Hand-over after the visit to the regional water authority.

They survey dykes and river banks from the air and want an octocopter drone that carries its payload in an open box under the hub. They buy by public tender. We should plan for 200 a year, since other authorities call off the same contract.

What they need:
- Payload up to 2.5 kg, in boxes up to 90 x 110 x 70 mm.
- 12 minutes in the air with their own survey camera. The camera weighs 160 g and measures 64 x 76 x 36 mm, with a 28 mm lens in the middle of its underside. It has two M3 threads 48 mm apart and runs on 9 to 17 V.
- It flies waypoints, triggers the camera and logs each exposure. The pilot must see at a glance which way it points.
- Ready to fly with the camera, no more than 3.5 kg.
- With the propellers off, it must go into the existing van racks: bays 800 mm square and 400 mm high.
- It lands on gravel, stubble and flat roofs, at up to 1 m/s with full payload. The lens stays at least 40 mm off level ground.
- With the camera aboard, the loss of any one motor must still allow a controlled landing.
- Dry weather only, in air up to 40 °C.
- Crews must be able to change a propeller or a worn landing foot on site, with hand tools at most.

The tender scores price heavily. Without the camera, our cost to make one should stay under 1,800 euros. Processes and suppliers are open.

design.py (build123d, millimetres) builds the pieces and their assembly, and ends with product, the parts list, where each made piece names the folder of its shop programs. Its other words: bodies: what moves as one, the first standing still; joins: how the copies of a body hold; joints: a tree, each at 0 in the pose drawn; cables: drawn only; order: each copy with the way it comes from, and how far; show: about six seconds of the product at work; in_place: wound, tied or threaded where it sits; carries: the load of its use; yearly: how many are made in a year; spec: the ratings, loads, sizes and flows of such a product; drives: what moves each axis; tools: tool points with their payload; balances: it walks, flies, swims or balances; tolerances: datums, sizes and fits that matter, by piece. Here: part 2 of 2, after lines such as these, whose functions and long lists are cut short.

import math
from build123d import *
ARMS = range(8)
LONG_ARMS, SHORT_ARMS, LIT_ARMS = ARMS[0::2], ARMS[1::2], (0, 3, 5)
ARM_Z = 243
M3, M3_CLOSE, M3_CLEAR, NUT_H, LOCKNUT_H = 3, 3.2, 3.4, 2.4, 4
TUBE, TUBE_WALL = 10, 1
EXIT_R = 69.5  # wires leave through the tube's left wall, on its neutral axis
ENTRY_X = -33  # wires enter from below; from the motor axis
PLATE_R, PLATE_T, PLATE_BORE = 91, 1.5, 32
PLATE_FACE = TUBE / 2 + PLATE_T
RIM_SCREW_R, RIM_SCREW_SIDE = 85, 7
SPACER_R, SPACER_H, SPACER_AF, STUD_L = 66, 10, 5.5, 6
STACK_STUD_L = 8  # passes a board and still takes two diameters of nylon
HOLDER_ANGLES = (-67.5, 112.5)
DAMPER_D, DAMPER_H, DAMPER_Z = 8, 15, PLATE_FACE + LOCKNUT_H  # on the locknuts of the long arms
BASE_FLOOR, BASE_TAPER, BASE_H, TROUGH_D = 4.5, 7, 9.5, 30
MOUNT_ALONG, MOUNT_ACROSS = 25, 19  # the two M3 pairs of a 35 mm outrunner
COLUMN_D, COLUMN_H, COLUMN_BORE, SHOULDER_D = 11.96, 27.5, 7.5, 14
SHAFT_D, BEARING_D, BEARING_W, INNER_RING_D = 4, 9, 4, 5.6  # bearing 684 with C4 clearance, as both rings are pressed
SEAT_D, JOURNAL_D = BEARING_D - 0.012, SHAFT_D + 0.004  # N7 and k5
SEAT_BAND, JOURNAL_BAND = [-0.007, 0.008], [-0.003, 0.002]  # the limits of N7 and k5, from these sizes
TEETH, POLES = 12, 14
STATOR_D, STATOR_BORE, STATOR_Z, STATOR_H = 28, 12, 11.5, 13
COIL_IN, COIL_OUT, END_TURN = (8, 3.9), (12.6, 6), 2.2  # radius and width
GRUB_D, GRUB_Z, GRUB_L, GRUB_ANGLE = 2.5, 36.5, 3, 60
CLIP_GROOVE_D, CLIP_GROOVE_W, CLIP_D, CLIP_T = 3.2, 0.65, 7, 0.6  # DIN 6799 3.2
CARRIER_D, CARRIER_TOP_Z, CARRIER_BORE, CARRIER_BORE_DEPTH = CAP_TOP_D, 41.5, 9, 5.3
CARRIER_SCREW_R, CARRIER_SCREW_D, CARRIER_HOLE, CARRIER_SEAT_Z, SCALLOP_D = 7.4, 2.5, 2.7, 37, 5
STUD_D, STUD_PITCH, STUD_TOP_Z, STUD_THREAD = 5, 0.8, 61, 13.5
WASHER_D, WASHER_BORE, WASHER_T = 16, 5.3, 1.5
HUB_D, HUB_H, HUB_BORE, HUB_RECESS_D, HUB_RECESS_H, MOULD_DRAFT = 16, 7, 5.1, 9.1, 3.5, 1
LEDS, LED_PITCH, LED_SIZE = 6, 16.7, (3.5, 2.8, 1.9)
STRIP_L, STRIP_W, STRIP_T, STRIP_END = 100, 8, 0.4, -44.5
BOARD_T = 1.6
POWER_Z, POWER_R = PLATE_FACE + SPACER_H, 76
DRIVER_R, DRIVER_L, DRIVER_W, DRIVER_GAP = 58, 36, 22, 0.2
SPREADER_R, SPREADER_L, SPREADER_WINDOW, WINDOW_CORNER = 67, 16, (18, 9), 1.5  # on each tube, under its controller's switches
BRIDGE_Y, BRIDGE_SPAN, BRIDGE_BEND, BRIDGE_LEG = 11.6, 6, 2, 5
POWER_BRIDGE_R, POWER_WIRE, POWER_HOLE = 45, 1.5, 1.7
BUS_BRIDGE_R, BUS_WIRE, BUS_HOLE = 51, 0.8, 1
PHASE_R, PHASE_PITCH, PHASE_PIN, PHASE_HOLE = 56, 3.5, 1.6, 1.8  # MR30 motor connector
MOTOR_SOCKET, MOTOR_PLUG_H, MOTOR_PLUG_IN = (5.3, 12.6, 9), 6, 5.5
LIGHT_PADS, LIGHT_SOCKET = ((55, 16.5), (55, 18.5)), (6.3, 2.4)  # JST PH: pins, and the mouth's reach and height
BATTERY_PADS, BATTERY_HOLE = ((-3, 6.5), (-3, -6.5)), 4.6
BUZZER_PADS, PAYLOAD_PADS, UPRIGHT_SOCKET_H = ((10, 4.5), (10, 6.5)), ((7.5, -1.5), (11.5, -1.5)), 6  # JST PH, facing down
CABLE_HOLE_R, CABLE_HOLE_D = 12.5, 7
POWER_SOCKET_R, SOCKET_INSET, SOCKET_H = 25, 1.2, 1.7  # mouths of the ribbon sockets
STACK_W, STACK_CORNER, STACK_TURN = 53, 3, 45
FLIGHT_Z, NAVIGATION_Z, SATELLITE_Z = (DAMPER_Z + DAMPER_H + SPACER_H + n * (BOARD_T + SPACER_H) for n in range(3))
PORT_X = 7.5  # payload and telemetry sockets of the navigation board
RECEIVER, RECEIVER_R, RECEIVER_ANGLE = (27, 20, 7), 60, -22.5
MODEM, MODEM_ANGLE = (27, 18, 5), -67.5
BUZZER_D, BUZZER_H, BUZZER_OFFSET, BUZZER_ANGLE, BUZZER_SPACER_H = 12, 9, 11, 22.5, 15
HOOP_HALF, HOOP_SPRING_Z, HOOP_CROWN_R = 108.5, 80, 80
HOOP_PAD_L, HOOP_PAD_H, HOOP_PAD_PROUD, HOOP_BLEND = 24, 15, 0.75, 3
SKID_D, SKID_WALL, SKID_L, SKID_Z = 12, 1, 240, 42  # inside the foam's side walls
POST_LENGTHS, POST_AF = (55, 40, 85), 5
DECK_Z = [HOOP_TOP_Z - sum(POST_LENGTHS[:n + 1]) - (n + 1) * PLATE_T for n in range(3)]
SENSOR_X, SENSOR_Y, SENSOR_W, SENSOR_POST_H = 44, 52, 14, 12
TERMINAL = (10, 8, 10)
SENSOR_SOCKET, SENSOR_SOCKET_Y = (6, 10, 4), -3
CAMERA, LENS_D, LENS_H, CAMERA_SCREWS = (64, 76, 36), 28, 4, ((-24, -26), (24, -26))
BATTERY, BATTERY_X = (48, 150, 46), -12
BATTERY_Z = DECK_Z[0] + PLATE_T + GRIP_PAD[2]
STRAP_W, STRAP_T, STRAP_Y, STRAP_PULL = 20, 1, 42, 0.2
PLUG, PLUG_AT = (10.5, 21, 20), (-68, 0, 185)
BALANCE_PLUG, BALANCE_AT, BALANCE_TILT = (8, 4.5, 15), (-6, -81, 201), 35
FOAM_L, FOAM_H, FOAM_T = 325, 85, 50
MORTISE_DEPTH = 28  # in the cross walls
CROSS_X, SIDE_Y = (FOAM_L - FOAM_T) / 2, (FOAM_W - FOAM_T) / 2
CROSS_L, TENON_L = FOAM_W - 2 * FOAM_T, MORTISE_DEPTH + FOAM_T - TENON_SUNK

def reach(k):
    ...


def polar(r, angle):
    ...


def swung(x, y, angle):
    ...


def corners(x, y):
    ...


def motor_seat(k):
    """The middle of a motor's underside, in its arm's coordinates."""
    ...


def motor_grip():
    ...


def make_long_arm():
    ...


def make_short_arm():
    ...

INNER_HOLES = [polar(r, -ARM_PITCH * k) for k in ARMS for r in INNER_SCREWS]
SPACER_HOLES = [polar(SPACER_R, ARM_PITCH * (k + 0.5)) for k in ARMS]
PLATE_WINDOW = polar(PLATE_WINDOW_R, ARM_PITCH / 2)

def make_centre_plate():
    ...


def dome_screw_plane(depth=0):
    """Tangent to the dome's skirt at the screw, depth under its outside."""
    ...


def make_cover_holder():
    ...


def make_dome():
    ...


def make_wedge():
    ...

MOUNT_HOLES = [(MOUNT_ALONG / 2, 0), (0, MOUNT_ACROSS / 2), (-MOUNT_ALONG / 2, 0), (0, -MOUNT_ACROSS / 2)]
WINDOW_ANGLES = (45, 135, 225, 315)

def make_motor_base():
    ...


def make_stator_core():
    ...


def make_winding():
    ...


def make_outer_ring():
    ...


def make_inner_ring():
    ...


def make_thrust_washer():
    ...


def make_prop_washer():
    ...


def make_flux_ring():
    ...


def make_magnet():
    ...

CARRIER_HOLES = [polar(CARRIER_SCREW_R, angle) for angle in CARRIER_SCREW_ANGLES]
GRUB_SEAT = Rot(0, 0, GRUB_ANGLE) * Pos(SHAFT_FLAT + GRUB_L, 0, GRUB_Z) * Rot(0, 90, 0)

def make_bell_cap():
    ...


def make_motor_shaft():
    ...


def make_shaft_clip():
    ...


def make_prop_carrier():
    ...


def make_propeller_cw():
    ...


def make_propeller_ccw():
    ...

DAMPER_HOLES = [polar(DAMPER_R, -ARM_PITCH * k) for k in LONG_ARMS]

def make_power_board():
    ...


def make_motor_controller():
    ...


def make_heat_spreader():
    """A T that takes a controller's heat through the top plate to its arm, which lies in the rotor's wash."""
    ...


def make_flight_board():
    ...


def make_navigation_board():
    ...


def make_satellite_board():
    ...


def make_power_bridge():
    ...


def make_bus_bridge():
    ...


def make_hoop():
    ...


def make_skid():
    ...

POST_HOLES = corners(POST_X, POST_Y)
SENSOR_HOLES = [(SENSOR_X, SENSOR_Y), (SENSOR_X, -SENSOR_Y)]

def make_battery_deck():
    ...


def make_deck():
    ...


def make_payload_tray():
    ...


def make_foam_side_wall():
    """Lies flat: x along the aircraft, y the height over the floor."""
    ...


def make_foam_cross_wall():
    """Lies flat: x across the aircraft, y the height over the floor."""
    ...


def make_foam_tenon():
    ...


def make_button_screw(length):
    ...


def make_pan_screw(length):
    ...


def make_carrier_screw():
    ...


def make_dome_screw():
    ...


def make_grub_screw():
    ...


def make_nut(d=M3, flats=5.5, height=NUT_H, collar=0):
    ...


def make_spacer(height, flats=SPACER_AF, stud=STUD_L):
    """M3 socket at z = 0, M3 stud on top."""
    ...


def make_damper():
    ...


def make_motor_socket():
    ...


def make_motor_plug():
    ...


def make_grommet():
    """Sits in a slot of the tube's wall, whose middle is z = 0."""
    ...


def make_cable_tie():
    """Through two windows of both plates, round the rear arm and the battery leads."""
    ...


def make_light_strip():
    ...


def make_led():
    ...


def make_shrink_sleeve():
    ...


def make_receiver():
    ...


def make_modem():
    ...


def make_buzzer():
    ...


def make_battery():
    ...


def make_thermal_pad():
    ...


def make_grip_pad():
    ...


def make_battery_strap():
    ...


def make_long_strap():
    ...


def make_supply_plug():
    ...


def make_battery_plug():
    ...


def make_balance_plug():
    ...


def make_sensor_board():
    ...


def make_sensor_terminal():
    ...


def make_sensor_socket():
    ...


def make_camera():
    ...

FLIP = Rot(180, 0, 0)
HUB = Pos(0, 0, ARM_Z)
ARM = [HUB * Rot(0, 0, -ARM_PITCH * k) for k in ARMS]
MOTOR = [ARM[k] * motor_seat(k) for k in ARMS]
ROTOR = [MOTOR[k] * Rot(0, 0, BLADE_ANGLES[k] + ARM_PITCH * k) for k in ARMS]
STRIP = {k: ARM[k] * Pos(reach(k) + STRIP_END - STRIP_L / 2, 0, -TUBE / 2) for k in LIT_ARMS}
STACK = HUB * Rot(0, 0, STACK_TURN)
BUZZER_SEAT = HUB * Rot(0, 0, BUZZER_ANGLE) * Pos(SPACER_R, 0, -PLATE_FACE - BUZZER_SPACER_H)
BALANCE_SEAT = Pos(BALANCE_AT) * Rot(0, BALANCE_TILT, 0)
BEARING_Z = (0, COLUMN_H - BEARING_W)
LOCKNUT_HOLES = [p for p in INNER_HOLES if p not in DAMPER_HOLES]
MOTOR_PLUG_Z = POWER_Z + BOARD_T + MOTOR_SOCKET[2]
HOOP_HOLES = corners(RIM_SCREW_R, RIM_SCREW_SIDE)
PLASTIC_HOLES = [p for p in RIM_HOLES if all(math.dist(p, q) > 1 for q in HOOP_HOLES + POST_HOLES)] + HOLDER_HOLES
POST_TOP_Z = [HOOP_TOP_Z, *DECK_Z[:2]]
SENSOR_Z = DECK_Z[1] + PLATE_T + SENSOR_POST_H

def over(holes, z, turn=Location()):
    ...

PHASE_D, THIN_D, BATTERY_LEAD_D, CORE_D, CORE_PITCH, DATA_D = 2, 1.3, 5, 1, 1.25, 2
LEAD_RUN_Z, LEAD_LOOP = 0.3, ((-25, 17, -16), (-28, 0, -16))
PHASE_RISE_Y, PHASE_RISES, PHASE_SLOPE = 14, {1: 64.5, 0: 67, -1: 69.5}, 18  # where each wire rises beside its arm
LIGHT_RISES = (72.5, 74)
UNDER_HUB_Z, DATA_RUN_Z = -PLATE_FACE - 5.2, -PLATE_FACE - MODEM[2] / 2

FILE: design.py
def bends(points, radius):
    """Points and directions along a polyline whose corners are rounded."""
    points = [Vector(p) for p in points]
    way = [(points[0], (points[1] - points[0]).normalized())]
    for before, corner, after in zip(points, points[1:], points[2:]):
        into, out = (corner - before).normalized(), (after - corner).normalized()
        half = math.radians(into.get_angle(out)) / 2
        way += [(corner - into * radius * math.tan(half), into),
                (corner + (out - into).normalized() * radius * (1 / math.cos(half) - 1), (into + out).normalized()),
                (corner + out * radius * math.tan(half), out)]
    way.append((points[-1], (points[-1] - points[-2]).normalized()))
    return [step for step, last in zip(way, [None, *way]) if not last or (step[0] - last[0]).length > 0.3]


def cable(d, colour, way, place=Location()):
    frame = Plane(place)
    turned = lambda v: frame.from_local_coords(v) - frame.origin
    return {"d": d, "finish": f"{colour} plastic",
            "through": [["frame", [round(c, 2) for c in frame.from_local_coords(p)], [round(c, 3) for c in turned(t)]] for p, t in way]}


def wire(d, colour, points, place=Location()):
    return cable(d, colour, bends(points, 3.1 * d), place)


def phase_wires(k):
    """Three wires, soldered across the cups of their plug: in slack bends to the tube's side, and on as a bundle to the winding."""
    window = [(motor_seat(k) * Pos(*polar(r, WINDOW_ANGLES[1]), z)).position for r, z in ((20.5, 0), (10.5, STATOR_Z - END_TURN))]
    loop = [(reach(k) + x, y, z) for x, y, z in LEAD_LOOP[::-1]]
    middle = bends([(PLATE_R, 0, LEAD_RUN_Z), (loop[0][0], 0, LEAD_RUN_Z), *loop, *window], 3.7 * PHASE_D)
    wires, mouth, level = [], PHASE_R + MOTOR_SOCKET[0] / 2, MOTOR_PLUG_Z + MOTOR_PLUG_H / 2
    for side, x in PHASE_RISES.items():
        out = Vector(0, *polar(0.6 * PHASE_D, 120 * side + 60))
        _, y, z = middle[0][0] + out
        way = bends([(mouth, side * PHASE_PITCH, level), (x, side * PHASE_PITCH, level - (x - mouth) * math.tan(math.radians(PHASE_SLOPE))),
                     (x, PHASE_RISE_Y, POWER_Z + BOARD_T + 1.5 * PHASE_D), (x, PHASE_RISE_Y, z), (x, y, z), (PLATE_R, y, z)], 3.1 * PHASE_D)
        last = middle[0][1]
        for point, heading in middle[1:]:
            out -= (last + heading) * (out.dot(heading) / (1 + last.dot(heading)))
            way.append((point + out, last := heading))
        wires.append(cable(PHASE_D, "black", way, ARM[k]))
    return wires


def light_wires(k):
    end, floor, low, level = reach(k) + STRIP_END, -2.7, -11.4, POWER_Z + BOARD_T + LIGHT_SOCKET[1]
    return [wire(THIN_D, colour, [(end, y, -TUBE / 2 - 0.7), (end + 5.7, y, low), (end + 12, y, low), (end + 12, y, floor), (x, y, floor),
                                  (x, pin_y, 1), (x, pin_y, level), (pin_x + LIGHT_SOCKET[0], pin_y, level)], ARM[k])
            for colour, y, x, (pin_x, pin_y) in zip(("red", "black"), (-0.8, 0.8), LIGHT_RISES, LIGHT_PADS)]


def supply_leads():
    x, _, z = PLUG_AT
    end, mouth = -BATTERY[1] / 2, z - PLUG[2] * 0.7
    (pad_x, plus), (_, minus) = BATTERY_PADS
    return [*[wire(BATTERY_LEAD_D, colour, [(pad_x, y, ARM_Z + POWER_Z), (pad_x, y, ARM_Z + UNDER_HUB_Z), (x, y, ARM_Z + UNDER_HUB_Z), (x, y, z + PLUG[2])])
              for colour, y in (("red", plus), ("black", minus))],
            wire(BATTERY_LEAD_D, "red", [(-30, end, 223), (-47, -86, 214), (-76, -84, 134), (-72, -56, 104), (x, plus, 104), (x, plus, mouth)]),
            wire(BATTERY_LEAD_D, "black", [(-32, end, 200), (-64, -82, 208), (-72, -74, 165), (-70, -50, 122), (x, minus, 122), (x, minus, mouth)])]


def balance_wires():
    wires = []
    for n, colour in enumerate(("red", "yellow", "blue", "grey", "black")):
        pin = (n - 2) * 1.3
        near, mouth = [(BALANCE_SEAT * Pos(-BALANCE_PLUG[0] / 2 - back, 0, pin)).position for back in (20, 0)]
        wires.append(wire(1.1, colour, [(near.X - 6, -BATTERY[1] / 2, near.Z + 1), near, mouth]))
    return wires


def ribbon(colours, way):
    """Cores side by side, at the pitch of the stack's keyed plugs."""
    run = way[0][1].cross(Vector(0, 0, 1))
    return [cable(CORE_D, colour, [(point + run * CORE_PITCH * (n - (len(colours) - 1) / 2), heading) for point, heading in way], STACK)
            for n, colour in enumerate(colours)]


def payload_wires():
    """From the power board to the sensor's terminal, and on from the sensor board to the camera."""
    mouth, level, lid = SENSOR_X - TERMINAL[0] / 2, SENSOR_Z + BOARD_T + TERMINAL[2] / 2, DECK_Z[2] + PLATE_T + CAMERA[2]
    wires = []
    for colour, side, (x, y) in zip(("black", "red"), (-1, 1), PAYLOAD_PADS):
        pole, drop = TERMINAL[1] - SENSOR_Y + 2 * side, 26 + side
        wires += [wire(THIN_D, colour, [(x, y, ARM_Z + POWER_Z - UPRIGHT_SOCKET_H), (x, y, ARM_Z + UNDER_HUB_Z), (drop, y - 8, ARM_Z + UNDER_HUB_Z), (drop, y - 8, level + 12),
                                        (drop, pole, level), (mouth, pole, level)]),
                  wire(THIN_D, colour, [(mouth + 1, side, SENSOR_Z), (mouth + 1, side, lid + 30), (24, side, lid + 12), (24, side, lid)])]
    return wires


def data_leads():
    """From the navigation board to the trigger module and the telemetry modem, and from the module to the camera's shutter socket."""
    edge, out, low, high = STACK_W / 2 - SOCKET_INSET, STACK_W / 2 + 8, POWER_Z + BOARD_T + SOCKET_H + 4, NAVIGATION_Z + BOARD_T + SOCKET_H
    down = lambda way: [(STACK * Pos(p)).position for p in ((way * PORT_X, -edge, high), (way * PORT_X, -out, high), (way * PORT_X, -out, low),
                                                           (way * DATA_D, -CABLE_HOLE_R, low), (way * DATA_D, -CABLE_HOLE_R, DATA_RUN_Z))]
    mouth, level, lid = SENSOR_X - SENSOR_SOCKET[0] / 2, SENSOR_Z + BOARD_T + SENSOR_SOCKET[2] / 2, DECK_Z[2] + PLATE_T + CAMERA[2]
    drop, side = mouth - 10, 6
    return [wire(DATA_D, "grey", [*down(1), (drop, SENSOR_SOCKET_Y, ARM_Z + DATA_RUN_Z), (drop, SENSOR_SOCKET_Y, level), (mouth, SENSOR_SOCKET_Y, level)]),
            wire(DATA_D, "grey", [*down(-1), (*polar(RECEIVER_R - MODEM[0] / 2, MODEM_ANGLE), ARM_Z + DATA_RUN_Z)]),
            wire(DATA_D, "grey", [(mouth - 1, side, SENSOR_Z), (mouth - 1, side, lid + 30), (24, side, lid + 12), (24, side, lid)])]


def signal_cables():
    edge, out = STACK_W / 2 - SOCKET_INSET, STACK_W / 2 + 8
    power, flight, navigation, satellite = (z + BOARD_T + SOCKET_H for z in (POWER_Z, FLIGHT_Z, NAVIGATION_Z, SATELLITE_Z))
    loop = lambda way, start, low, high: [(way * start, 0, low), (way * out, 0, low), (way * out, 0, high), (way * edge, 0, high)]
    receiver = polar(RECEIVER_R - RECEIVER[0] / 2, RECEIVER_ANGLE - STACK_TURN)
    buzzer_z = -PLATE_FACE - BUZZER_SPACER_H
    return [*ribbon(("orange", "red", "black", "white", "yellow"), bends(loop(1, POWER_SOCKET_R, power, flight), 7)),
            *ribbon(("red", "black", "white", "yellow", "blue", "green"), bends(loop(-1, edge, flight, navigation), 5.5)),
            *ribbon(("red", "black", "white", "yellow"), bends(loop(1, edge, navigation, satellite), 5.5)),
            wire(1.6, "orange", [(*receiver, -PLATE_FACE - 4), (0, -CABLE_HOLE_R, -PLATE_FACE - 4), (0, -CABLE_HOLE_R, power + 4), (0, -out, power + 4),
                                 (0, -out, flight), (0, -edge, flight)], STACK),
            *[wire(THIN_D, colour, [(*swung(SPACER_R - 5.5, side, BUZZER_ANGLE), buzzer_z), (*swung(SPACER_R - 17, side, BUZZER_ANGLE), UNDER_HUB_Z),
                                    (*pad, UNDER_HUB_Z), (*pad, POWER_Z - UPRIGHT_SOCKET_H)], HUB)
              for colour, side, pad in zip(("red", "black"), (-1.5, 1.5), BUZZER_PADS)]]


if __name__ == "__main__":
    long_arm, short_arm, centre_plate, cover_holder = make_long_arm(), make_short_arm(), make_centre_plate(), make_cover_holder()
    wedge, motor_base, stator_core, winding = make_wedge(), make_motor_base(), make_stator_core(), make_winding()
    outer_ring, inner_ring, motor_shaft, shaft_clip = make_outer_ring(), make_inner_ring(), make_motor_shaft(), make_shaft_clip()
    thrust_washer, bell_cap, flux_ring, magnet, grub_screw = make_thrust_washer(), make_bell_cap(), make_flux_ring(), make_magnet(), make_grub_screw()
    prop_carrier, carrier_screw, prop_washer, prop_nut = make_prop_carrier(), make_carrier_screw(), make_prop_washer(), make_nut(STUD_D, 8, 4.7, collar=1.5)
    propeller_cw, propeller_ccw = make_propeller_cw(), make_propeller_ccw()
    light_strip, led, shrink_sleeve = make_light_strip(), make_led(), make_shrink_sleeve()
    screw_6, screw_8, screw_18, screw_20, screw_35 = (make_button_screw(length) for length in (6, 8, 18, 20, 35))
    plastic_8, plastic_16, dome_screw = make_pan_screw(8), make_pan_screw(16), make_dome_screw()
    nut, locknut, spacer, damper = make_nut(), make_nut(collar=LOCKNUT_H - NUT_H), make_spacer(SPACER_H), make_damper()
    upper_post, middle_post, lower_post = (make_spacer(length, POST_AF) for length in POST_LENGTHS)
    sensor_post, stack_spacer = make_spacer(SENSOR_POST_H, POST_AF), make_spacer(SPACER_H, stud=STACK_STUD_L)
    motor_controller, power_bridge, bus_bridge = make_motor_controller(), make_power_bridge(), make_bus_bridge()
    hoop, skid, foam_side_wall, foam_cross_wall = make_hoop(), make_skid(), make_foam_side_wall(), make_foam_cross_wall()
    foam_tenon, grommet, grip_pad = make_foam_tenon(), make_grommet(), make_grip_pad()
    motor_socket, motor_plug, heat_spreader, thermal_pad = make_motor_socket(), make_motor_plug(), make_heat_spreader(), make_thermal_pad()
    top, under = ARM_Z + PLATE_FACE, ARM_Z - PLATE_FACE
    led_places = [Pos((n - (LEDS - 1) / 2) * LED_PITCH, 0, -STRIP_T) for n in range(LEDS)]
    screw_seats = [place * Pos(way * MOUNT_ALONG / 2, 0, -motor_grip()) * FLIP for place in MOTOR for way in (1, -1)]
    across = Rot(0, 0, 90) * Rot(90, 0, 0)

    assembly = Compound(children=[
        Pos(0, 0, under) * centre_plate,  # Centre plate-1
        Pos(0, 0, top - PLATE_T) * centre_plate,  # Centre plate-2
        ARM[0] * long_arm,  # Front arm-1
        *[ARM[k] * long_arm for k in LONG_ARMS[1:]],  # Long arm
        *[ARM[k] * short_arm for k in SHORT_ARMS],  # Short arm
        *[HUB * Rot(0, 0, angle) * cover_holder for angle in HOLDER_ANGLES],  # Cover holder
        HUB * make_dome(),  # Dome-1
        *[HUB * Rot(0, 0, angle) * dome_screw_plane().location * dome_screw for angle in HOLDER_ANGLES],  # Dome screw
        *[place * screw_20 for place in over(DAMPER_HOLES, under, FLIP)],  # Damper screw
        *[place * screw_18 for place in over(LOCKNUT_HOLES, under, FLIP)],  # Arm screw
        *[place * locknut for place in over(INNER_HOLES, top)],  # Arm locknut
        *[place * plastic_16 for place in over(PLASTIC_HOLES, under, FLIP)],  # Rim screw
        *[place * nut for place in over(PLASTIC_HOLES, top)],  # Rim nut
        *[ARM[k] * Pos(reach(k), 0, TUBE / 2) * Rot(0, 0, 180 * (k % 2)) * wedge for k in ARMS],  # Wedge
        *[place * screw_8 for place in screw_seats],  # Motor screw
        *[ARM[k] * Pos(reach(k) + ENTRY_X, 0, (TUBE_WALL - TUBE) / 2) * grommet for k in ARMS],  # Entry grommet
        *[place * Pos(EXIT_R, (TUBE - TUBE_WALL) / 2, 0) * Rot(90, 0, 0) * grommet for place in ARM],  # Exit grommet
        HUB * Pos(-PLATE_WINDOW[0], 0, 0) * make_cable_tie(),  # Cable tie-1
        *[place * motor_base for place in MOTOR],  # Motor base
        *[place * stator_core for place in MOTOR],  # Stator core
        *[place * winding for place in MOTOR],  # Winding
        *[place * Pos(0, 0, z) * outer_ring for place in MOTOR for z in BEARING_Z],  # Bearing outer ring
        *[place * Pos(0, 0, z) * inner_ring for place in ROTOR for z in BEARING_Z],  # Bearing inner ring
        *[place * Rot(0, 0, GRUB_ANGLE) * motor_shaft for place in ROTOR],  # Motor shaft
        *[place * Pos(0, 0, -CLIP_GROOVE_W) * shaft_clip for place in ROTOR],  # Shaft clip
        *[place * Pos(0, 0, COLUMN_H) * thrust_washer for place in ROTOR],  # Thrust washer
        *[place * bell_cap for place in ROTOR],  # Bell cap
        *[place * GRUB_SEAT * grub_screw for place in ROTOR],  # Grub screw
        *[place * flux_ring for place in ROTOR],  # Flux ring
        *[place * Rot(0, 0, 360 * n / POLES) * magnet for place in ROTOR for n in range(POLES)],  # Magnet
        *[place * prop_carrier for place in ROTOR],  # Propeller carrier
        *[place * seat * carrier_screw for place in ROTOR for seat in over(CARRIER_HOLES, CARRIER_SEAT_Z)],  # Carrier screw
        *[ROTOR[k] * Pos(0, 0, CARRIER_TOP_Z) * propeller_cw for k in LONG_ARMS],  # Propeller CW
        *[ROTOR[k] * Pos(0, 0, CARRIER_TOP_Z) * propeller_ccw for k in SHORT_ARMS],  # Propeller CCW
        *[place * Pos(0, 0, CARRIER_TOP_Z + HUB_H) * prop_washer for place in ROTOR],  # Propeller washer
        *[place * Pos(0, 0, CARRIER_TOP_Z + HUB_H + WASHER_T) * prop_nut for place in ROTOR],  # Propeller nut
        *[STRIP[k] * light_strip for k in LIT_ARMS],  # Light strip
        *[STRIP[LIT_ARMS[0]] * place * led for place in led_places],  # Front LED
        *[STRIP[k] * place * led for k in LIT_ARMS[1:] for place in led_places],  # Rear LED
        *[STRIP[k] * Pos(0, 0, TUBE / 2) * shrink_sleeve for k in LIT_ARMS],  # Shrink sleeve
        *[place * spacer for place in over(SPACER_HOLES, ARM_Z + POWER_Z, FLIP)],  # Board spacer
        *[place * nut for place in over(SPACER_HOLES, top - PLATE_T, FLIP)],  # Spacer nut
        HUB * Pos(0, 0, POWER_Z) * make_power_board(),  # Power board-1
        *[place * plastic_8 for place in over(SPACER_HOLES, ARM_Z + POWER_Z + BOARD_T)],  # Board screw
        *[place * Pos(DRIVER_R, 0, POWER_Z) * motor_controller for place in ARM],  # Motor controller
        *[place * Pos(SPREADER_R, 0, TUBE / 2) * heat_spreader for place in ARM],  # Heat spreader
        *[place * Pos(SPREADER_R, 0, POWER_Z) * thermal_pad for place in ARM],  # Thermal pad
        *[place * Pos(PHASE_R, 0, POWER_Z + BOARD_T) * motor_socket for place in ARM],  # Motor socket
        *[place * Pos(PHASE_R, 0, MOTOR_PLUG_Z) * motor_plug for place in ARM],  # Motor plug
        *[place * Pos(POWER_BRIDGE_R, side * BRIDGE_Y, POWER_Z - 1) * power_bridge for place in ARM for side in (1, -1)],  # Power bridge
        *[place * Pos(BUS_BRIDGE_R, side * BRIDGE_Y, POWER_Z - 1) * bus_bridge for place in ARM for side in (1, -1)],  # Bus bridge
        *[place * damper for place in over(DAMPER_HOLES, ARM_Z + DAMPER_Z)],  # Damper
        *[place * stack_spacer for z in (FLIGHT_Z, NAVIGATION_Z, SATELLITE_Z) for place in over(DAMPER_HOLES, ARM_Z + z - SPACER_H)],  # Stack spacer
        STACK * Pos(0, 0, FLIGHT_Z) * make_flight_board(),  # Flight board-1
        STACK * Pos(0, 0, NAVIGATION_Z) * make_navigation_board(),  # Navigation board-1
        STACK * Pos(0, 0, SATELLITE_Z) * make_satellite_board(),  # Satellite board-1
        *[place * nut for place in over(DAMPER_HOLES, ARM_Z + SATELLITE_Z + BOARD_T)],  # Stack nut
        HUB * Rot(0, 0, RECEIVER_ANGLE) * Pos(RECEIVER_R, 0, -PLATE_FACE) * make_receiver(),  # Receiver-1
        HUB * Rot(0, 0, MODEM_ANGLE) * Pos(RECEIVER_R, 0, -PLATE_FACE) * make_modem(),  # Telemetry modem-1
        BUZZER_SEAT * make_spacer(BUZZER_SPACER_H),  # Buzzer spacer-1
        BUZZER_SEAT * Pos(0, 0, BUZZER_SPACER_H + PLATE_T) * nut,  # Spacer nut-9
        BUZZER_SEAT * Rot(0, 0, 90) * make_buzzer(),  # Buzzer-1
        BUZZER_SEAT * Pos(0, 0, -BOARD_T) * FLIP * plastic_8,  # Board screw-9
        *[Pos(way * RIM_SCREW_R, 0, 0) * across * hoop for way in (1, -1)],  # Hoop
        *[Pos(0, way * HOOP_HALF, SKID_Z) * across * skid for way in (-1, 1)],  # Skid
        *[place * screw_35 for place in over(HOOP_HOLES, top)],  # Hoop screw
        *[place * locknut for place in over(HOOP_HOLES, under - HOOP_PAD_H, FLIP)],  # Hoop locknut
        *[place * screw_20 for place in over(POST_HOLES, top)],  # Post screw
        *[place * upper_post for place in over(POST_HOLES, POST_TOP_Z[0], FLIP)],  # Upper post
        *[place * middle_post for place in over(POST_HOLES, POST_TOP_Z[1], FLIP)],  # Middle post
        *[place * lower_post for place in over(POST_HOLES, POST_TOP_Z[2], FLIP)],  # Lower post
        Pos(0, 0, DECK_Z[0]) * make_battery_deck(),  # Battery deck-1
        Pos(0, 0, DECK_Z[1]) * make_deck(),  # Deck-1
        Pos(0, 0, DECK_Z[2]) * make_payload_tray(),  # Payload tray-1
        *[place * locknut for place in over(POST_HOLES, DECK_Z[2], FLIP)],  # Tray locknut
        Pos(0, 0, DECK_Z[2] + PLATE_T) * make_camera(),  # Camera-1
        *[place * screw_6 for place in over(CAMERA_SCREWS, DECK_Z[2], FLIP) + over(SENSOR_HOLES, SENSOR_Z + BOARD_T)],  # Payload screw
        *[place * sensor_post for place in over(SENSOR_HOLES, SENSOR_Z, FLIP)],  # Sensor post
        *[place * locknut for place in over(SENSOR_HOLES, DECK_Z[1], FLIP)],  # Sensor locknut
        Pos(SENSOR_X, 0, SENSOR_Z) * make_sensor_board(),  # Sensor board-1
        Pos(SENSOR_X, TERMINAL[1] - SENSOR_Y, SENSOR_Z + BOARD_T) * make_sensor_terminal(),  # Sensor terminal-1
        Pos(SENSOR_X, SENSOR_SOCKET_Y, SENSOR_Z + BOARD_T) * make_sensor_socket(),  # Sensor socket-1
        *[Pos(BATTERY_X, way * STRAP_Y, DECK_Z[0] + PLATE_T) * grip_pad for way in (-1, 1)],  # Grip pad
        Pos(BATTERY_X, 0, BATTERY_Z) * make_battery(),  # Battery-1
        make_long_strap(),  # Long strap-1
        Pos(0, 2 * STRAP_Y, 0) * make_battery_strap(),  # Battery strap-1
        Pos(PLUG_AT) * make_supply_plug(),  # Supply plug-1
        Pos(PLUG_AT) * make_battery_plug(),  # Battery plug-1

        BALANCE_SEAT * make_balance_plug(),  # Balance plug-1
        *[Pos(0, way * SIDE_Y, 0) * Rot(90, 0, 0) * foam_side_wall for way in (-1, 1)],  # Foam side wall
        Pos(CROSS_X, 0, 0) * across * foam_cross_wall,  # Foam front wall-1
        Pos(-CROSS_X, 0, 0) * across * foam_cross_wall,  # Foam rear wall-1
        *[Pos(x, y, FOAM_H / 2) * Rot(math.copysign(90, -y), 0, 0) * foam_tenon for x, y in corners(CROSS_X, CROSS_L / 2 - MORTISE_DEPTH)],  # Foam tenon
    ])


# ---------------------------------------------------------------- product

def copies(name, count, lot=0):
    """Names of the lot-th run of `count` copies of a piece."""
    return [f"{name}-{lot * count + n + 1}" for n in range(count)]


def tube_name(k):
    return f"Short arm-{k // 2 + 1}" if k % 2 else f"Long arm-{k // 2}" if k else "Front arm-1"


def propeller_name(k):
    return f"Propeller {'CCW' if k % 2 else 'CW'}-{k // 2 + 1}"


def led_names(k):
    return copies("Rear LED", LEDS, LIT_ARMS.index(k) - 1) if k else copies("Front LED", LEDS)


def direction(place, x, y, z):
    return [round(c, 5) for c in (place * Pos(x, y, z)).position - place.position]


def made(folder, material, finish, **more):
    return {"folder": folder, "material": material, "finish": finish, **more}


def bought(name, material, finish, grams, **more):
    return {"bought": name, "material": material, "finish": finish, "grams": grams, **more}


def thread(male, d, pitch, start, end, x=0, y=0):
    return {"male": male, "d": d, "pitch": pitch, "from": [x, y, start], "to": [x, y, end]}


def standoff(what, material, finish, height, grams, socket=STUD_L + 2, stud=STUD_L):
    return bought(f"{what} M3x{height}, male-female", material, finish, grams,
                  threads=[thread(False, M3, 0.5, 0, socket), thread(True, M3, 0.5, height, height + stud)])


def plastic(name):
    return {"bought": name, "material": "PA6", "finish": "black plastic"}


def put(names, way=(0, 0, 1), travel=40, **more):
    return {"put": [names] if isinstance(names, str) else names, "from": list(way), "travel": travel, **more}


def rotor_copies(k):
    singles = ("Motor shaft", "Shaft clip", "Thrust washer", "Bell cap", "Grub screw", "Flux ring", "Propeller carrier", "Propeller washer", "Propeller nut")
    return [*[f"{name}-{k + 1}" for name in singles], propeller_name(k), *copies("Bearing inner ring", 2, k), *copies("Magnet", POLES, k), *copies("Carrier screw", 3, k)]


def motor_joins(k):
    n = k + 1
    return [[f"Stator core-{n}", f"Motor base-{n}", "glue"], [f"Bell cap-{n}", f"Flux ring-{n}", "press"], [f"Shaft clip-{n}", f"Motor shaft-{n}", "snap"],
            *[[name, f"Motor base-{n}", "press"] for name in copies("Bearing outer ring", 2, k)],
            *[[name, f"Motor shaft-{n}", "press"] for name in (f"Bell cap-{n}", *copies("Bearing inner ring", 2, k))],
            *[[name, f"Flux ring-{n}", "glue"] for name in copies("Magnet", POLES, k)]]


def arm_steps(k):
    """The bell, the spindle, the motor and the whole arm, each built aside.

    The upper bearing is pressed on the bare shaft to a depth stop, and into the base by its outer ring. The lower bearing goes in under a punch
    on both rings, with an anvil on the shaft's top end; the bell is pressed on last, with the anvil under the shaft's clip end. No press force passes the balls.
    """
    n, up, down = k + 1, direction(MOTOR[k], 0, 0, 1), direction(MOTOR[k], 0, 0, -1)
    lower, upper = zip(copies("Bearing outer ring", 2, k), copies("Bearing inner ring", 2, k))
    lights = []
    if k in LIT_ARMS:
        lit = LIT_ARMS.index(k) + 1
        lights = [put([f"Light strip-{lit}", *led_names(k)], DOWN), put(f"Shrink sleeve-{lit}", direction(ARM[k], 1, 0, 0), 180)]
    return [{"group": f"bell {n}", "steps": [{"put": [f"Flux ring-{n}"]}, put(f"Bell cap-{n}", up), put(copies("Magnet", POLES, k), down)]},
            {"group": f"spindle {n}", "steps": [{"put": [f"Motor shaft-{n}"]}, put(list(upper), up)]},
            {"group": f"motor {n}", "steps": [
                {"put": [f"Motor base-{n}"]}, put(f"@spindle {n}", up), put(list(lower), down), put(f"Shaft clip-{n}", direction(ROTOR[k], -1, 0, 0), 30),
                put([f"Stator core-{n}", f"Winding-{n}"], up), put(f"Thrust washer-{n}", up), put(f"@bell {n}", up, 50),
                put(f"Grub screw-{n}", direction(ROTOR[k] * GRUB_SEAT, 0, 0, 1), 20)]},
            {"group": f"arm {n}", "steps": [
                {"put": [tube_name(k)]}, *lights, put(f"Wedge-{n}"), put(f"Entry grommet-{n}", DOWN), put(f"Exit grommet-{n}", direction(ARM[k], 0, 1, 0)),
                put(f"@motor {n}", up), put(copies("Motor screw", 2, k), down),
                put(f"Propeller carrier-{n}", up), put(copies("Carrier screw", 3, k), up)]}]


def propeller_steps(k):
    return [put(name, direction(MOTOR[k], 0, 0, 1)) for name in (propeller_name(k), f"Propeller washer-{k + 1}", f"Propeller nut-{k + 1}")]


def spin(turns, yaw=0):
    """Every rotor turns its own way; yaw lets the clockwise ones run ahead."""
    return {f"rotor {k + 1}": 360 * (turns - yaw if k % 2 else -turns - yaw) for k in ARMS}


DOWN = (0, 0, -1)
BLACK_ALUMINIUM = "#1b1c1f anodised aluminium"
BLACK_ZINC = "#26272b zinc steel"
STATOR = "wound outrunner stator 28 x 13, 12 teeth, 770 rpm/V, 14.8 V 20 A"
BEARING = "BEARING 684 ZZ C4"
LIGHTS = "LED strip 6 x 3528, 12 to 17 V 0.5 W"
XT90 = "XT90 battery connector, keyed, 90 A, 180 A peak"
SENSOR = "payload sensor and camera trigger module with terminal block and data socket, 9 to 17 V 0.5 W"
LAMINATE = "phenolic laminate"

product = {
    "name": "Eight-rotor survey drone with foam payload frame",
    "yearly": 200,
    "pieces": {
        "Front arm": made("long_arm", "aluminium 6063-T6", "#35b4f0 anodised aluminium"),
        "Long arm": made("long_arm", "aluminium 6063-T6", BLACK_ALUMINIUM),
        "Short arm": made("short_arm", "aluminium 6063-T6", BLACK_ALUMINIUM),
        "Centre plate": made("centre_plate", LAMINATE, "black plastic"),
        "Cover holder": made("cover_holder", "PA12", "black plastic"),
        "Dome": made("dome", "PETG", "#45484d paint"),  # clear sheet, painted on its inside
        "Wedge": made("wedge", "aluminium 6063-T6", BLACK_ALUMINIUM),
        "Motor base": made("motor_base", "aluminium 6061-T6", BLACK_ALUMINIUM, threads=[thread(False, M3, 0.5, 0, BASE_FLOOR, *p) for p in MOUNT_HOLES]),
        "Motor shaft": made("motor_shaft", "stainless steel 420", "stainless steel"),
        "Thrust washer": made("thrust_washer", "brass C360", "brass"),
        "Bell cap": made("bell_cap", "aluminium 6061-T6", BLACK_ALUMINIUM),
        "Flux ring": made("flux_ring", "free-cutting steel 11SMnPb30", "#2c2d30 paint"),
        "Propeller carrier": made("prop_carrier", "aluminium 7075-T6", BLACK_ALUMINIUM, threads=[thread(True, STUD_D, STUD_PITCH, STUD_TOP_Z, STUD_TOP_Z - STUD_THREAD)]),
        "Propeller washer": made("prop_washer", "aluminium 6061-T6", BLACK_ALUMINIUM),
        "Propeller CW": made("propeller_cw", "PA6-GF30", "black plastic"),
        "Propeller CCW": made("propeller_ccw", "PA6-GF30", "black plastic"),
        "Power board": made("power_board", "FR4", "black plastic"),
        "Motor controller": made("motor_controller", "FR4", "green plastic"),
        "Flight board": made("flight_board", "FR4", "red plastic"),
        "Navigation board": made("navigation_board", "FR4", "red plastic"),
        "Satellite board": made("satellite_board", "FR4", "green plastic"),
        "Power bridge": made("power_bridge", "copper", "tin"),
        "Bus bridge": made("bus_bridge", "copper", "tin"),
        "Heat spreader": made("heat_spreader", "aluminium 6063-T6", "aluminium"),
        "Hoop": made("hoop", "PA6", "#2e3033 plastic"),
        "Skid": made("skid", "aluminium 6063-T6", "aluminium"),
        "Battery deck": made("battery_deck", LAMINATE, "black plastic"),
        "Deck": made("deck", LAMINATE, "black plastic"),
        "Payload tray": made("payload_tray", LAMINATE, "black plastic"),
        "Foam side wall": made("foam_side_wall", "foam", "#8f8e8a foam"),
        "Foam front wall": made("foam_cross_wall", "foam", "#77756f foam"),
        "Foam rear wall": made("foam_cross_wall", "foam", "#c8960f foam"),
        "Foam tenon": made("foam_tenon", "foam", "#a5a49e foam"),
        "Stator core": bought(STATOR, "electrical steel M270-35A", "steel", 29),
        "Winding": bought(STATOR, "copper", "copper", 18),
        "Magnet": bought("arc magnet NdFeB N42SH 14 x 5.5 x 1.63", "steel", "nickel", 0.9),
        "Bearing outer ring": bought(BEARING, "bearing steel 100Cr6", "steel", 0.7),
        "Bearing inner ring": bought(BEARING, "bearing steel 100Cr6", "steel", 0.3),
        "Shaft clip": {"bought": "DIN6799 3.2"},
        # Grub, carrier, motor, damper and payload screws and the posts go in with medium threadlocker
        "Grub screw": {"bought": "ISO4026 M2.5x3"},
        "Carrier screw": {"bought": "ISO4762 M2.5x8", "finish": BLACK_ZINC},
        "Propeller nut": {"bought": "ISO7040 M5", "finish": BLACK_ZINC},
        "Motor screw": {"bought": "ISO7380 M3x8", "finish": BLACK_ZINC},
        "Damper screw": {"bought": "ISO7380 M3x20", "finish": BLACK_ZINC},
        "Arm screw": {"bought": "ISO7380 M3x18", "finish": BLACK_ZINC},
        "Post screw": {"bought": "ISO7380 M3x20", "finish": BLACK_ZINC},
        "Hoop screw": {"bought": "ISO7380 M3x35", "finish": BLACK_ZINC},
        "Payload screw": {"bought": "ISO7380 M3x6", "finish": BLACK_ZINC},
        "Dome screw": {"bought": "TAPPING 2.2x6.5", "finish": BLACK_ZINC},
        **{name: {"bought": "ISO10511 M3", "finish": BLACK_ZINC} for name in ("Arm locknut", "Hoop locknut", "Tray locknut", "Sensor locknut")},
        "Motor socket": bought("MR30 upright board socket, 3 poles, keyed, 15 A, 30 A peak", "PA6", "#d8b52a plastic", 1.2),
        "Motor plug": bought("MR30 cable plug, 3 poles, keyed, 15 A, 30 A peak", "PA6", "#d8b52a plastic", 1.2),
        **{name: bought("oval grommet for an 18 x 6.6 slot in 1 mm sheet", "rubber EPDM", "black rubber", 0.1) for name in ("Entry grommet", "Exit grommet")},
        "Thermal pad": bought("thermal pad 20 x 16 x 2, two-part gap filler that cures in place, insulating, 4 W/mK", "silicone", "#8fa3b8 rubber", 2),
        "Cable tie": bought("cable tie 2.5 x 140, trimmed", "PA6", "black plastic", 0.3, flexible=True),
        "Rim screw": plastic("ISO7045 M3x16"),
        "Board screw": plastic("ISO7045 M3x8"),
        **{name: plastic("ISO4032 M3") for name in ("Rim nut", "Spacer nut", "Stack nut")},
        "Board spacer": standoff("nylon spacer", "PA6", "black plastic", SPACER_H, 0.3),
        "Stack spacer": standoff("nylon spacer with 8 mm stud", "PA6", "black plastic", SPACER_H, 0.3, stud=STACK_STUD_L),
        "Buzzer spacer": standoff("nylon spacer", "PA6", "black plastic", BUZZER_SPACER_H, 0.45),
        "Damper": standoff("rubber vibration mount 8 mm,", "rubber NR", "black rubber", DAMPER_H, 2, socket=STUD_L - 2),
        **{name: standoff("aluminium standoff", "aluminium 6061-T6", "#3a3c40 anodised aluminium", length, round(0.058 * length, 1))
           for name, length in zip(("Upper post", "Middle post", "Lower post"), POST_LENGTHS)},
        "Sensor post": standoff("brass standoff", "brass C360", "brass", SENSOR_POST_H, 2),
        "Light strip": bought(LIGHTS, "PET", "black plastic", 1.2),
        "Front LED": bought(LIGHTS, "PC", "white plastic", 0.03),
        "Rear LED": bought(LIGHTS, "PC", "#3c78ff plastic", 0.03),
        "Shrink sleeve": bought("clear heat-shrink tube 19 mm, 100 long", "PVC", "clear", 1.1, flexible=True),
        "Receiver": bought("2.4 GHz radio receiver, sum signal, 5 V 0.3 W", "ABS", "black plastic", 7),
        "Telemetry modem": bought("868 MHz serial telemetry modem, 5 V 0.3 W", "ABS", "black plastic", 4),
        "Buzzer": bought("buzzer 12 mm on adapter, 8 to 17 V 0.4 W", "ABS", "black plastic", 3),
        "Battery": bought("lithium polymer battery 4S 14.8 V 6600 mAh 30C with balance lead", "PVC", "#26272b plastic", 650),
        "Grip pad": bought("self-adhesive non-slip pad 42 x 28 x 1", "silicone", "black rubber", 1.3),
        "Battery strap": bought("rubberised hook-and-loop strap 20 x 250", "fabric", "#55565a fabric", 3),
        "Long strap": bought("rubberised hook-and-loop strap 20 x 350", "fabric", "#77767a fabric", 4),
        "Supply plug": bought(XT90, "PA6", "#55565a plastic", 7),
        "Battery plug": bought(XT90, "PA6", "#55565a plastic", 7),
        "Balance plug": bought("JST XH 5-way plug", "PA6", "white plastic", 0.5),
        "Sensor board": bought(SENSOR, "FR4", "black plastic", 10),
        "Sensor terminal": bought(SENSOR, "PA6", "#4f8fd8 plastic", 2),
        "Sensor socket": bought(SENSOR, "PA6", "black plastic", 0.3),
        "Camera": bought("multispectral survey camera with shutter input, 9 to 17 V 3 W", "ABS", "black plastic", 160,
                         threads=[thread(False, M3, 0.5, 0, STUD_L, *p) for p in CAMERA_SCREWS]),
    },
    "bodies": {"frame": [], **{f"rotor {k + 1}": rotor_copies(k) for k in ARMS}},
    "joins": [
        *[join for k in ARMS for join in motor_joins(k)],
        # The strips are self-adhesive, and the sleeves are shrunk on with hot air
        *[[f"{name}-{n + 1}", tube_name(k), how] for n, k in enumerate(LIT_ARMS) for name, how in (("Light strip", "glue"), ("Shrink sleeve", "clamp"))],
        *[[name, f"Light strip-{n + 1}", "solder"] for n, k in enumerate(LIT_ARMS) for name in led_names(k)],
        *[[bridge, board, "solder"] for k in ARMS for bridge in copies("Power bridge", 2, k) + copies("Bus bridge", 2, k)
          for board in ("Power board-1", f"Motor controller-{k + 1}")],
        *[[f"Motor socket-{k + 1}", f"{name}-{k + 1}", how] for k in ARMS for name, how in (("Motor controller", "solder"), ("Motor plug", "press"))],
        # Heat-conducting silicone adhesive, which is prised off to change an arm. The gap filler goes on wet, so it doesn't load the wire bridges.
        *[[f"Heat spreader-{k + 1}", piece, "glue"] for k in ARMS for piece in (tube_name(k), f"Thermal pad-{k + 1}")],
        *[[radio, "Centre plate-1", "glue"] for radio in ("Receiver-1", "Telemetry modem-1")],  # double-sided foam tape
        *[[name, "Sensor board-1", "solder"] for name in ("Sensor terminal-1", "Sensor socket-1")], ["Cable tie-1", "Centre plate-2", "tie"],
        *[[pad, "Battery deck-1", "glue"] for pad in copies("Grip pad", 2)],
        # The straps close by hook and loop, and open to change the battery
        *[[strap, piece, "tie"] for strap in ("Long strap-1", "Battery strap-1") for piece in ("Battery-1", "Battery deck-1")],
        # The skids spread a landing over the foam. It snaps on from below, and is peeled off by hand to be renewed.
        *[[f"Skid-{n}", piece, how] for n in (1, 2) for piece, how in (("Hoop-1", "press"), ("Hoop-2", "press"), (f"Foam side wall-{n}", "snap"))],
        # Hot melt, which fuses into the foam's cells.
        *[[wall, piece, "glue"] for wall in copies("Foam side wall", 2) for piece in ("Foam front wall-1", "Foam rear wall-1")],
        *[[tenon, wall, "glue"] for tenon, side, end in zip(copies("Foam tenon", 4), (2, 2, 1, 1), ("front", "rear", "rear", "front"))
          for wall in (f"Foam side wall-{side}", f"Foam {end} wall-1")],
    ],
    "joints": [{"name": f"rotor {k + 1}", "type": "hinge", "on": "frame", "moves": f"rotor {k + 1}",
                "at": [round(c, 3) for c in MOTOR[k].position], "axis": direction(MOTOR[k], 0, 0, 1)} for k in ARMS],
    # Direct drive: 770 rpm/V is 0.0124 N m an ampere. Each controller holds its motor to 20 A, or 0.25 N m: 7,700 rpm and 15 N of thrust.
    # Hover with the full payload takes 0.115 N m at 5,200 rpm; the eight rotors lift twice that weight. Bells and propellers are balanced by hand
    "drives": [{"joint": f"rotor {k + 1}", "by": [f"Stator core-{k + 1}", f"Magnet-{POLES * k + 1}"], "rated": 0.2, "peak": 0.25, "speed": 46200, "brake": False} for k in ARMS],
    "tools": [{"on": "Payload tray-1", "at": [0, 0, DECK_Z[2] + PLATE_T], "payload_kg": 2.5}],
    "balances": True,  # it flies
    "tolerances": {"Motor base": {"features": [{"at": [0, 0, z + BEARING_W / 2], "size": SEAT_BAND} for z in BEARING_Z]},
                   "Motor shaft": {"features": [{"at": [JOURNAL_D / 2, 0, COLUMN_H / 2], "size": JOURNAL_BAND}]}},
    "carries": [{"on": ["Payload tray-1"], "newtons": 25}],
    # Rails
    #   14.8 V, 160 A at most (19 A in hover, 44 A with the full payload): battery, XT90 plug, 6 mm2 leads, planes of the power board.
    #   14.8 V, 20 A each: power board to each motor controller, through a 30 A fuse and two 1.5 mm wire bridges.
    #   14.8 V, 0.1 A: power board to the three light strips, each through a resettable fuse, a keyed JST PH plug and a pair in arm 1, 4 or 6.
    #   14.8 V, 0.3 A: power board through a resettable fuse and a three-way JST PH plug to the sensor's terminal, and on to the camera.
    #   14.8 V, 0.2 A: power board through a resettable fuse to the flight board and, by a two-way JST PH plug, the buzzer.
    #   5 V, 1 A: converter on the flight board; feeds the receiver, the navigation and satellite boards and the telemetry modem.
    #   3.3 V, 0.2 A: a regulator on each board of the stack, for its sensors and the memory card. Each controller makes its own 5 V.
    # Drivers and inputs
    #   Motors 1 to 8: controllers 1 to 8, a keyed MR30 plug and three 0.75 mm2 phase wires inside each tube; the idle phase gives the rotor's position.
    #   Controllers: I2C from the flight board, over the five-core ribbon and the bus bridges; one that loses its supply lets go of the bus.
    #   Each controller limits its current by a shunt, and its heat by a thermistor; a pad and a spreader pass the heat to its arm.
    #   Gyros, accelerometer, barometer: on the flight board. Compass: navigation board, six-core ribbon. Satellites: four-core ribbon.
    #   Buzzer: transistor on the flight board, ribbon, and a pair from the power board.
    #   Waypoints, settings and telemetry: modem, four-core lead to the navigation board, which logs track and exposures on its microSD card.
    #   Camera: five-core lead (trigger, exposure, serial position) from the navigation board to the trigger module, and its shutter lead.
    #   Stop: a stick command stops all motors, and pulling the XT90 plug cuts the drives. There are no brakes or encoders.
    #   Battery: nothing may cut it off in flight, so it has no main fuse or protection chip; the flight board measures it and sounds the buzzer.
    "cables": [*[c for k in ARMS for c in phase_wires(k)], *[c for k in LIT_ARMS for c in light_wires(k)], *supply_leads(), *balance_wires(),
               *signal_cables(), *payload_wires(), *data_leads()],
    "order": [
        *[step for k in ARMS for step in arm_steps(k)],
        {"group": "top plate", "steps": [{"put": ["Centre plate-2"]}, put(copies("Board spacer", 8)), put(copies("Spacer nut", 8), DOWN)]},
        {"group": "power unit", "steps": [{"put": ["Power board-1"]}, put(copies("Motor controller", 8)), put(copies("Motor socket", 8)),
                                          put(copies("Power bridge", 16)), put(copies("Bus bridge", 16))]},
        {"group": "landing gear", "steps": [{"put": copies("Hoop", 2)}, put(copies("Skid", 2), (1, 0, 0), SKID_L)]},
        {"group": "battery deck", "steps": [{"put": ["Battery deck-1"]}, put(copies("Grip pad", 2))]},
        {"group": "equipment deck", "steps": [{"put": ["Deck-1"]}, put(copies("Sensor post", 2)), put(copies("Sensor locknut", 2), DOWN),
                                              put(["Sensor board-1", "Sensor terminal-1", "Sensor socket-1"]), put(copies("Payload screw", 2, 1))]},
        {"group": "camera tray", "steps": [{"put": ["Payload tray-1"]}, put("Camera-1"), put(copies("Payload screw", 2), DOWN)]},
        {"group": "foam frame", "steps": [{"put": ["Foam side wall-1"]}, *[put(names, (0, 1, 0), 100) for names in (
            copies("Foam tenon", 2, 1), ["Foam front wall-1", "Foam rear wall-1"], copies("Foam tenon", 2), "Foam side wall-2")]]},
        # The arms are lowered onto their screws in the lower plate; the top plate follows, with the motor plugs passed through its windows.
        {"put": ["Centre plate-1"]}, put("Buzzer spacer-1", DOWN), put("Spacer nut-9"),
        put(copies("Arm screw", 12), DOWN), put(copies("Damper screw", 4), DOWN), put(copies("Rim screw", 12), DOWN),
        *[put(f"@arm {k + 1}") for k in ARMS], put(copies("Cover holder", 2)), put("@top plate"),
        put(copies("Arm locknut", 16)), put(copies("Rim nut", 12)), put(copies("Damper", 4)),
        put("Buzzer-1", DOWN), put("Board screw-9", DOWN), put(["Receiver-1", "Telemetry modem-1"], DOWN),
        put(copies("Hoop screw", 4)), put("@landing gear", DOWN), put(copies("Hoop locknut", 4), DOWN),
        put(copies("Post screw", 4)), put(copies("Upper post", 4), DOWN),
        put(copies("Heat spreader", 8)), put(copies("Thermal pad", 8)),
        put("@power unit"), put(copies("Board screw", 8)), put(copies("Motor plug", 8)), {"put": ["Cable tie-1"], "in_place": "tied"},
        *[step for n, board in enumerate(("Flight board-1", "Navigation board-1", "Satellite board-1")) for step in (put(copies("Stack spacer", 4, n)), put(board))],
        put(copies("Stack nut", 4)),
        put("@battery deck", DOWN), put(copies("Middle post", 4), DOWN), put("@equipment deck", DOWN), put(copies("Lower post", 4), DOWN),
        put("@camera tray", DOWN, 60), put(copies("Tray locknut", 4), DOWN), put("@foam frame", DOWN, 100),
        put("Dome-1", travel=100), *[put(f"Dome screw-{n + 1}", direction(Rot(0, 0, angle) * dome_screw_plane().location, 0, 0, 1)) for n, angle in enumerate(HOLDER_ANGLES)],
        put("Battery-1", (0, -1, 0), 180), {"put": ["Long strap-1", "Battery strap-1"], "in_place": "wound"},
        *[step for k in ARMS for step in propeller_steps(k)],
        # The plugs come on the leads of the battery and the power board, and the XT90 pair is mated last
        put("Balance plug-1", (0, -1, 0), 60), {"put": ["Supply plug-1", "Battery plug-1"], "path": [[0, 0, -5], [-60, 0, 0]]},
    ],
    "show": [{"light": True, "seconds": 0.5}, {"move": spin(1), "seconds": 1.2}, {"move": spin(7), "seconds": 2, "steady": True},
             {"move": spin(13, yaw=2), "seconds": 2, "steady": True}, {"move": spin(14, yaw=2), "seconds": 0.8}],
    "spec": {"grams": 3100,
             "volts": 14.8, "run_hours": 0.2},
}
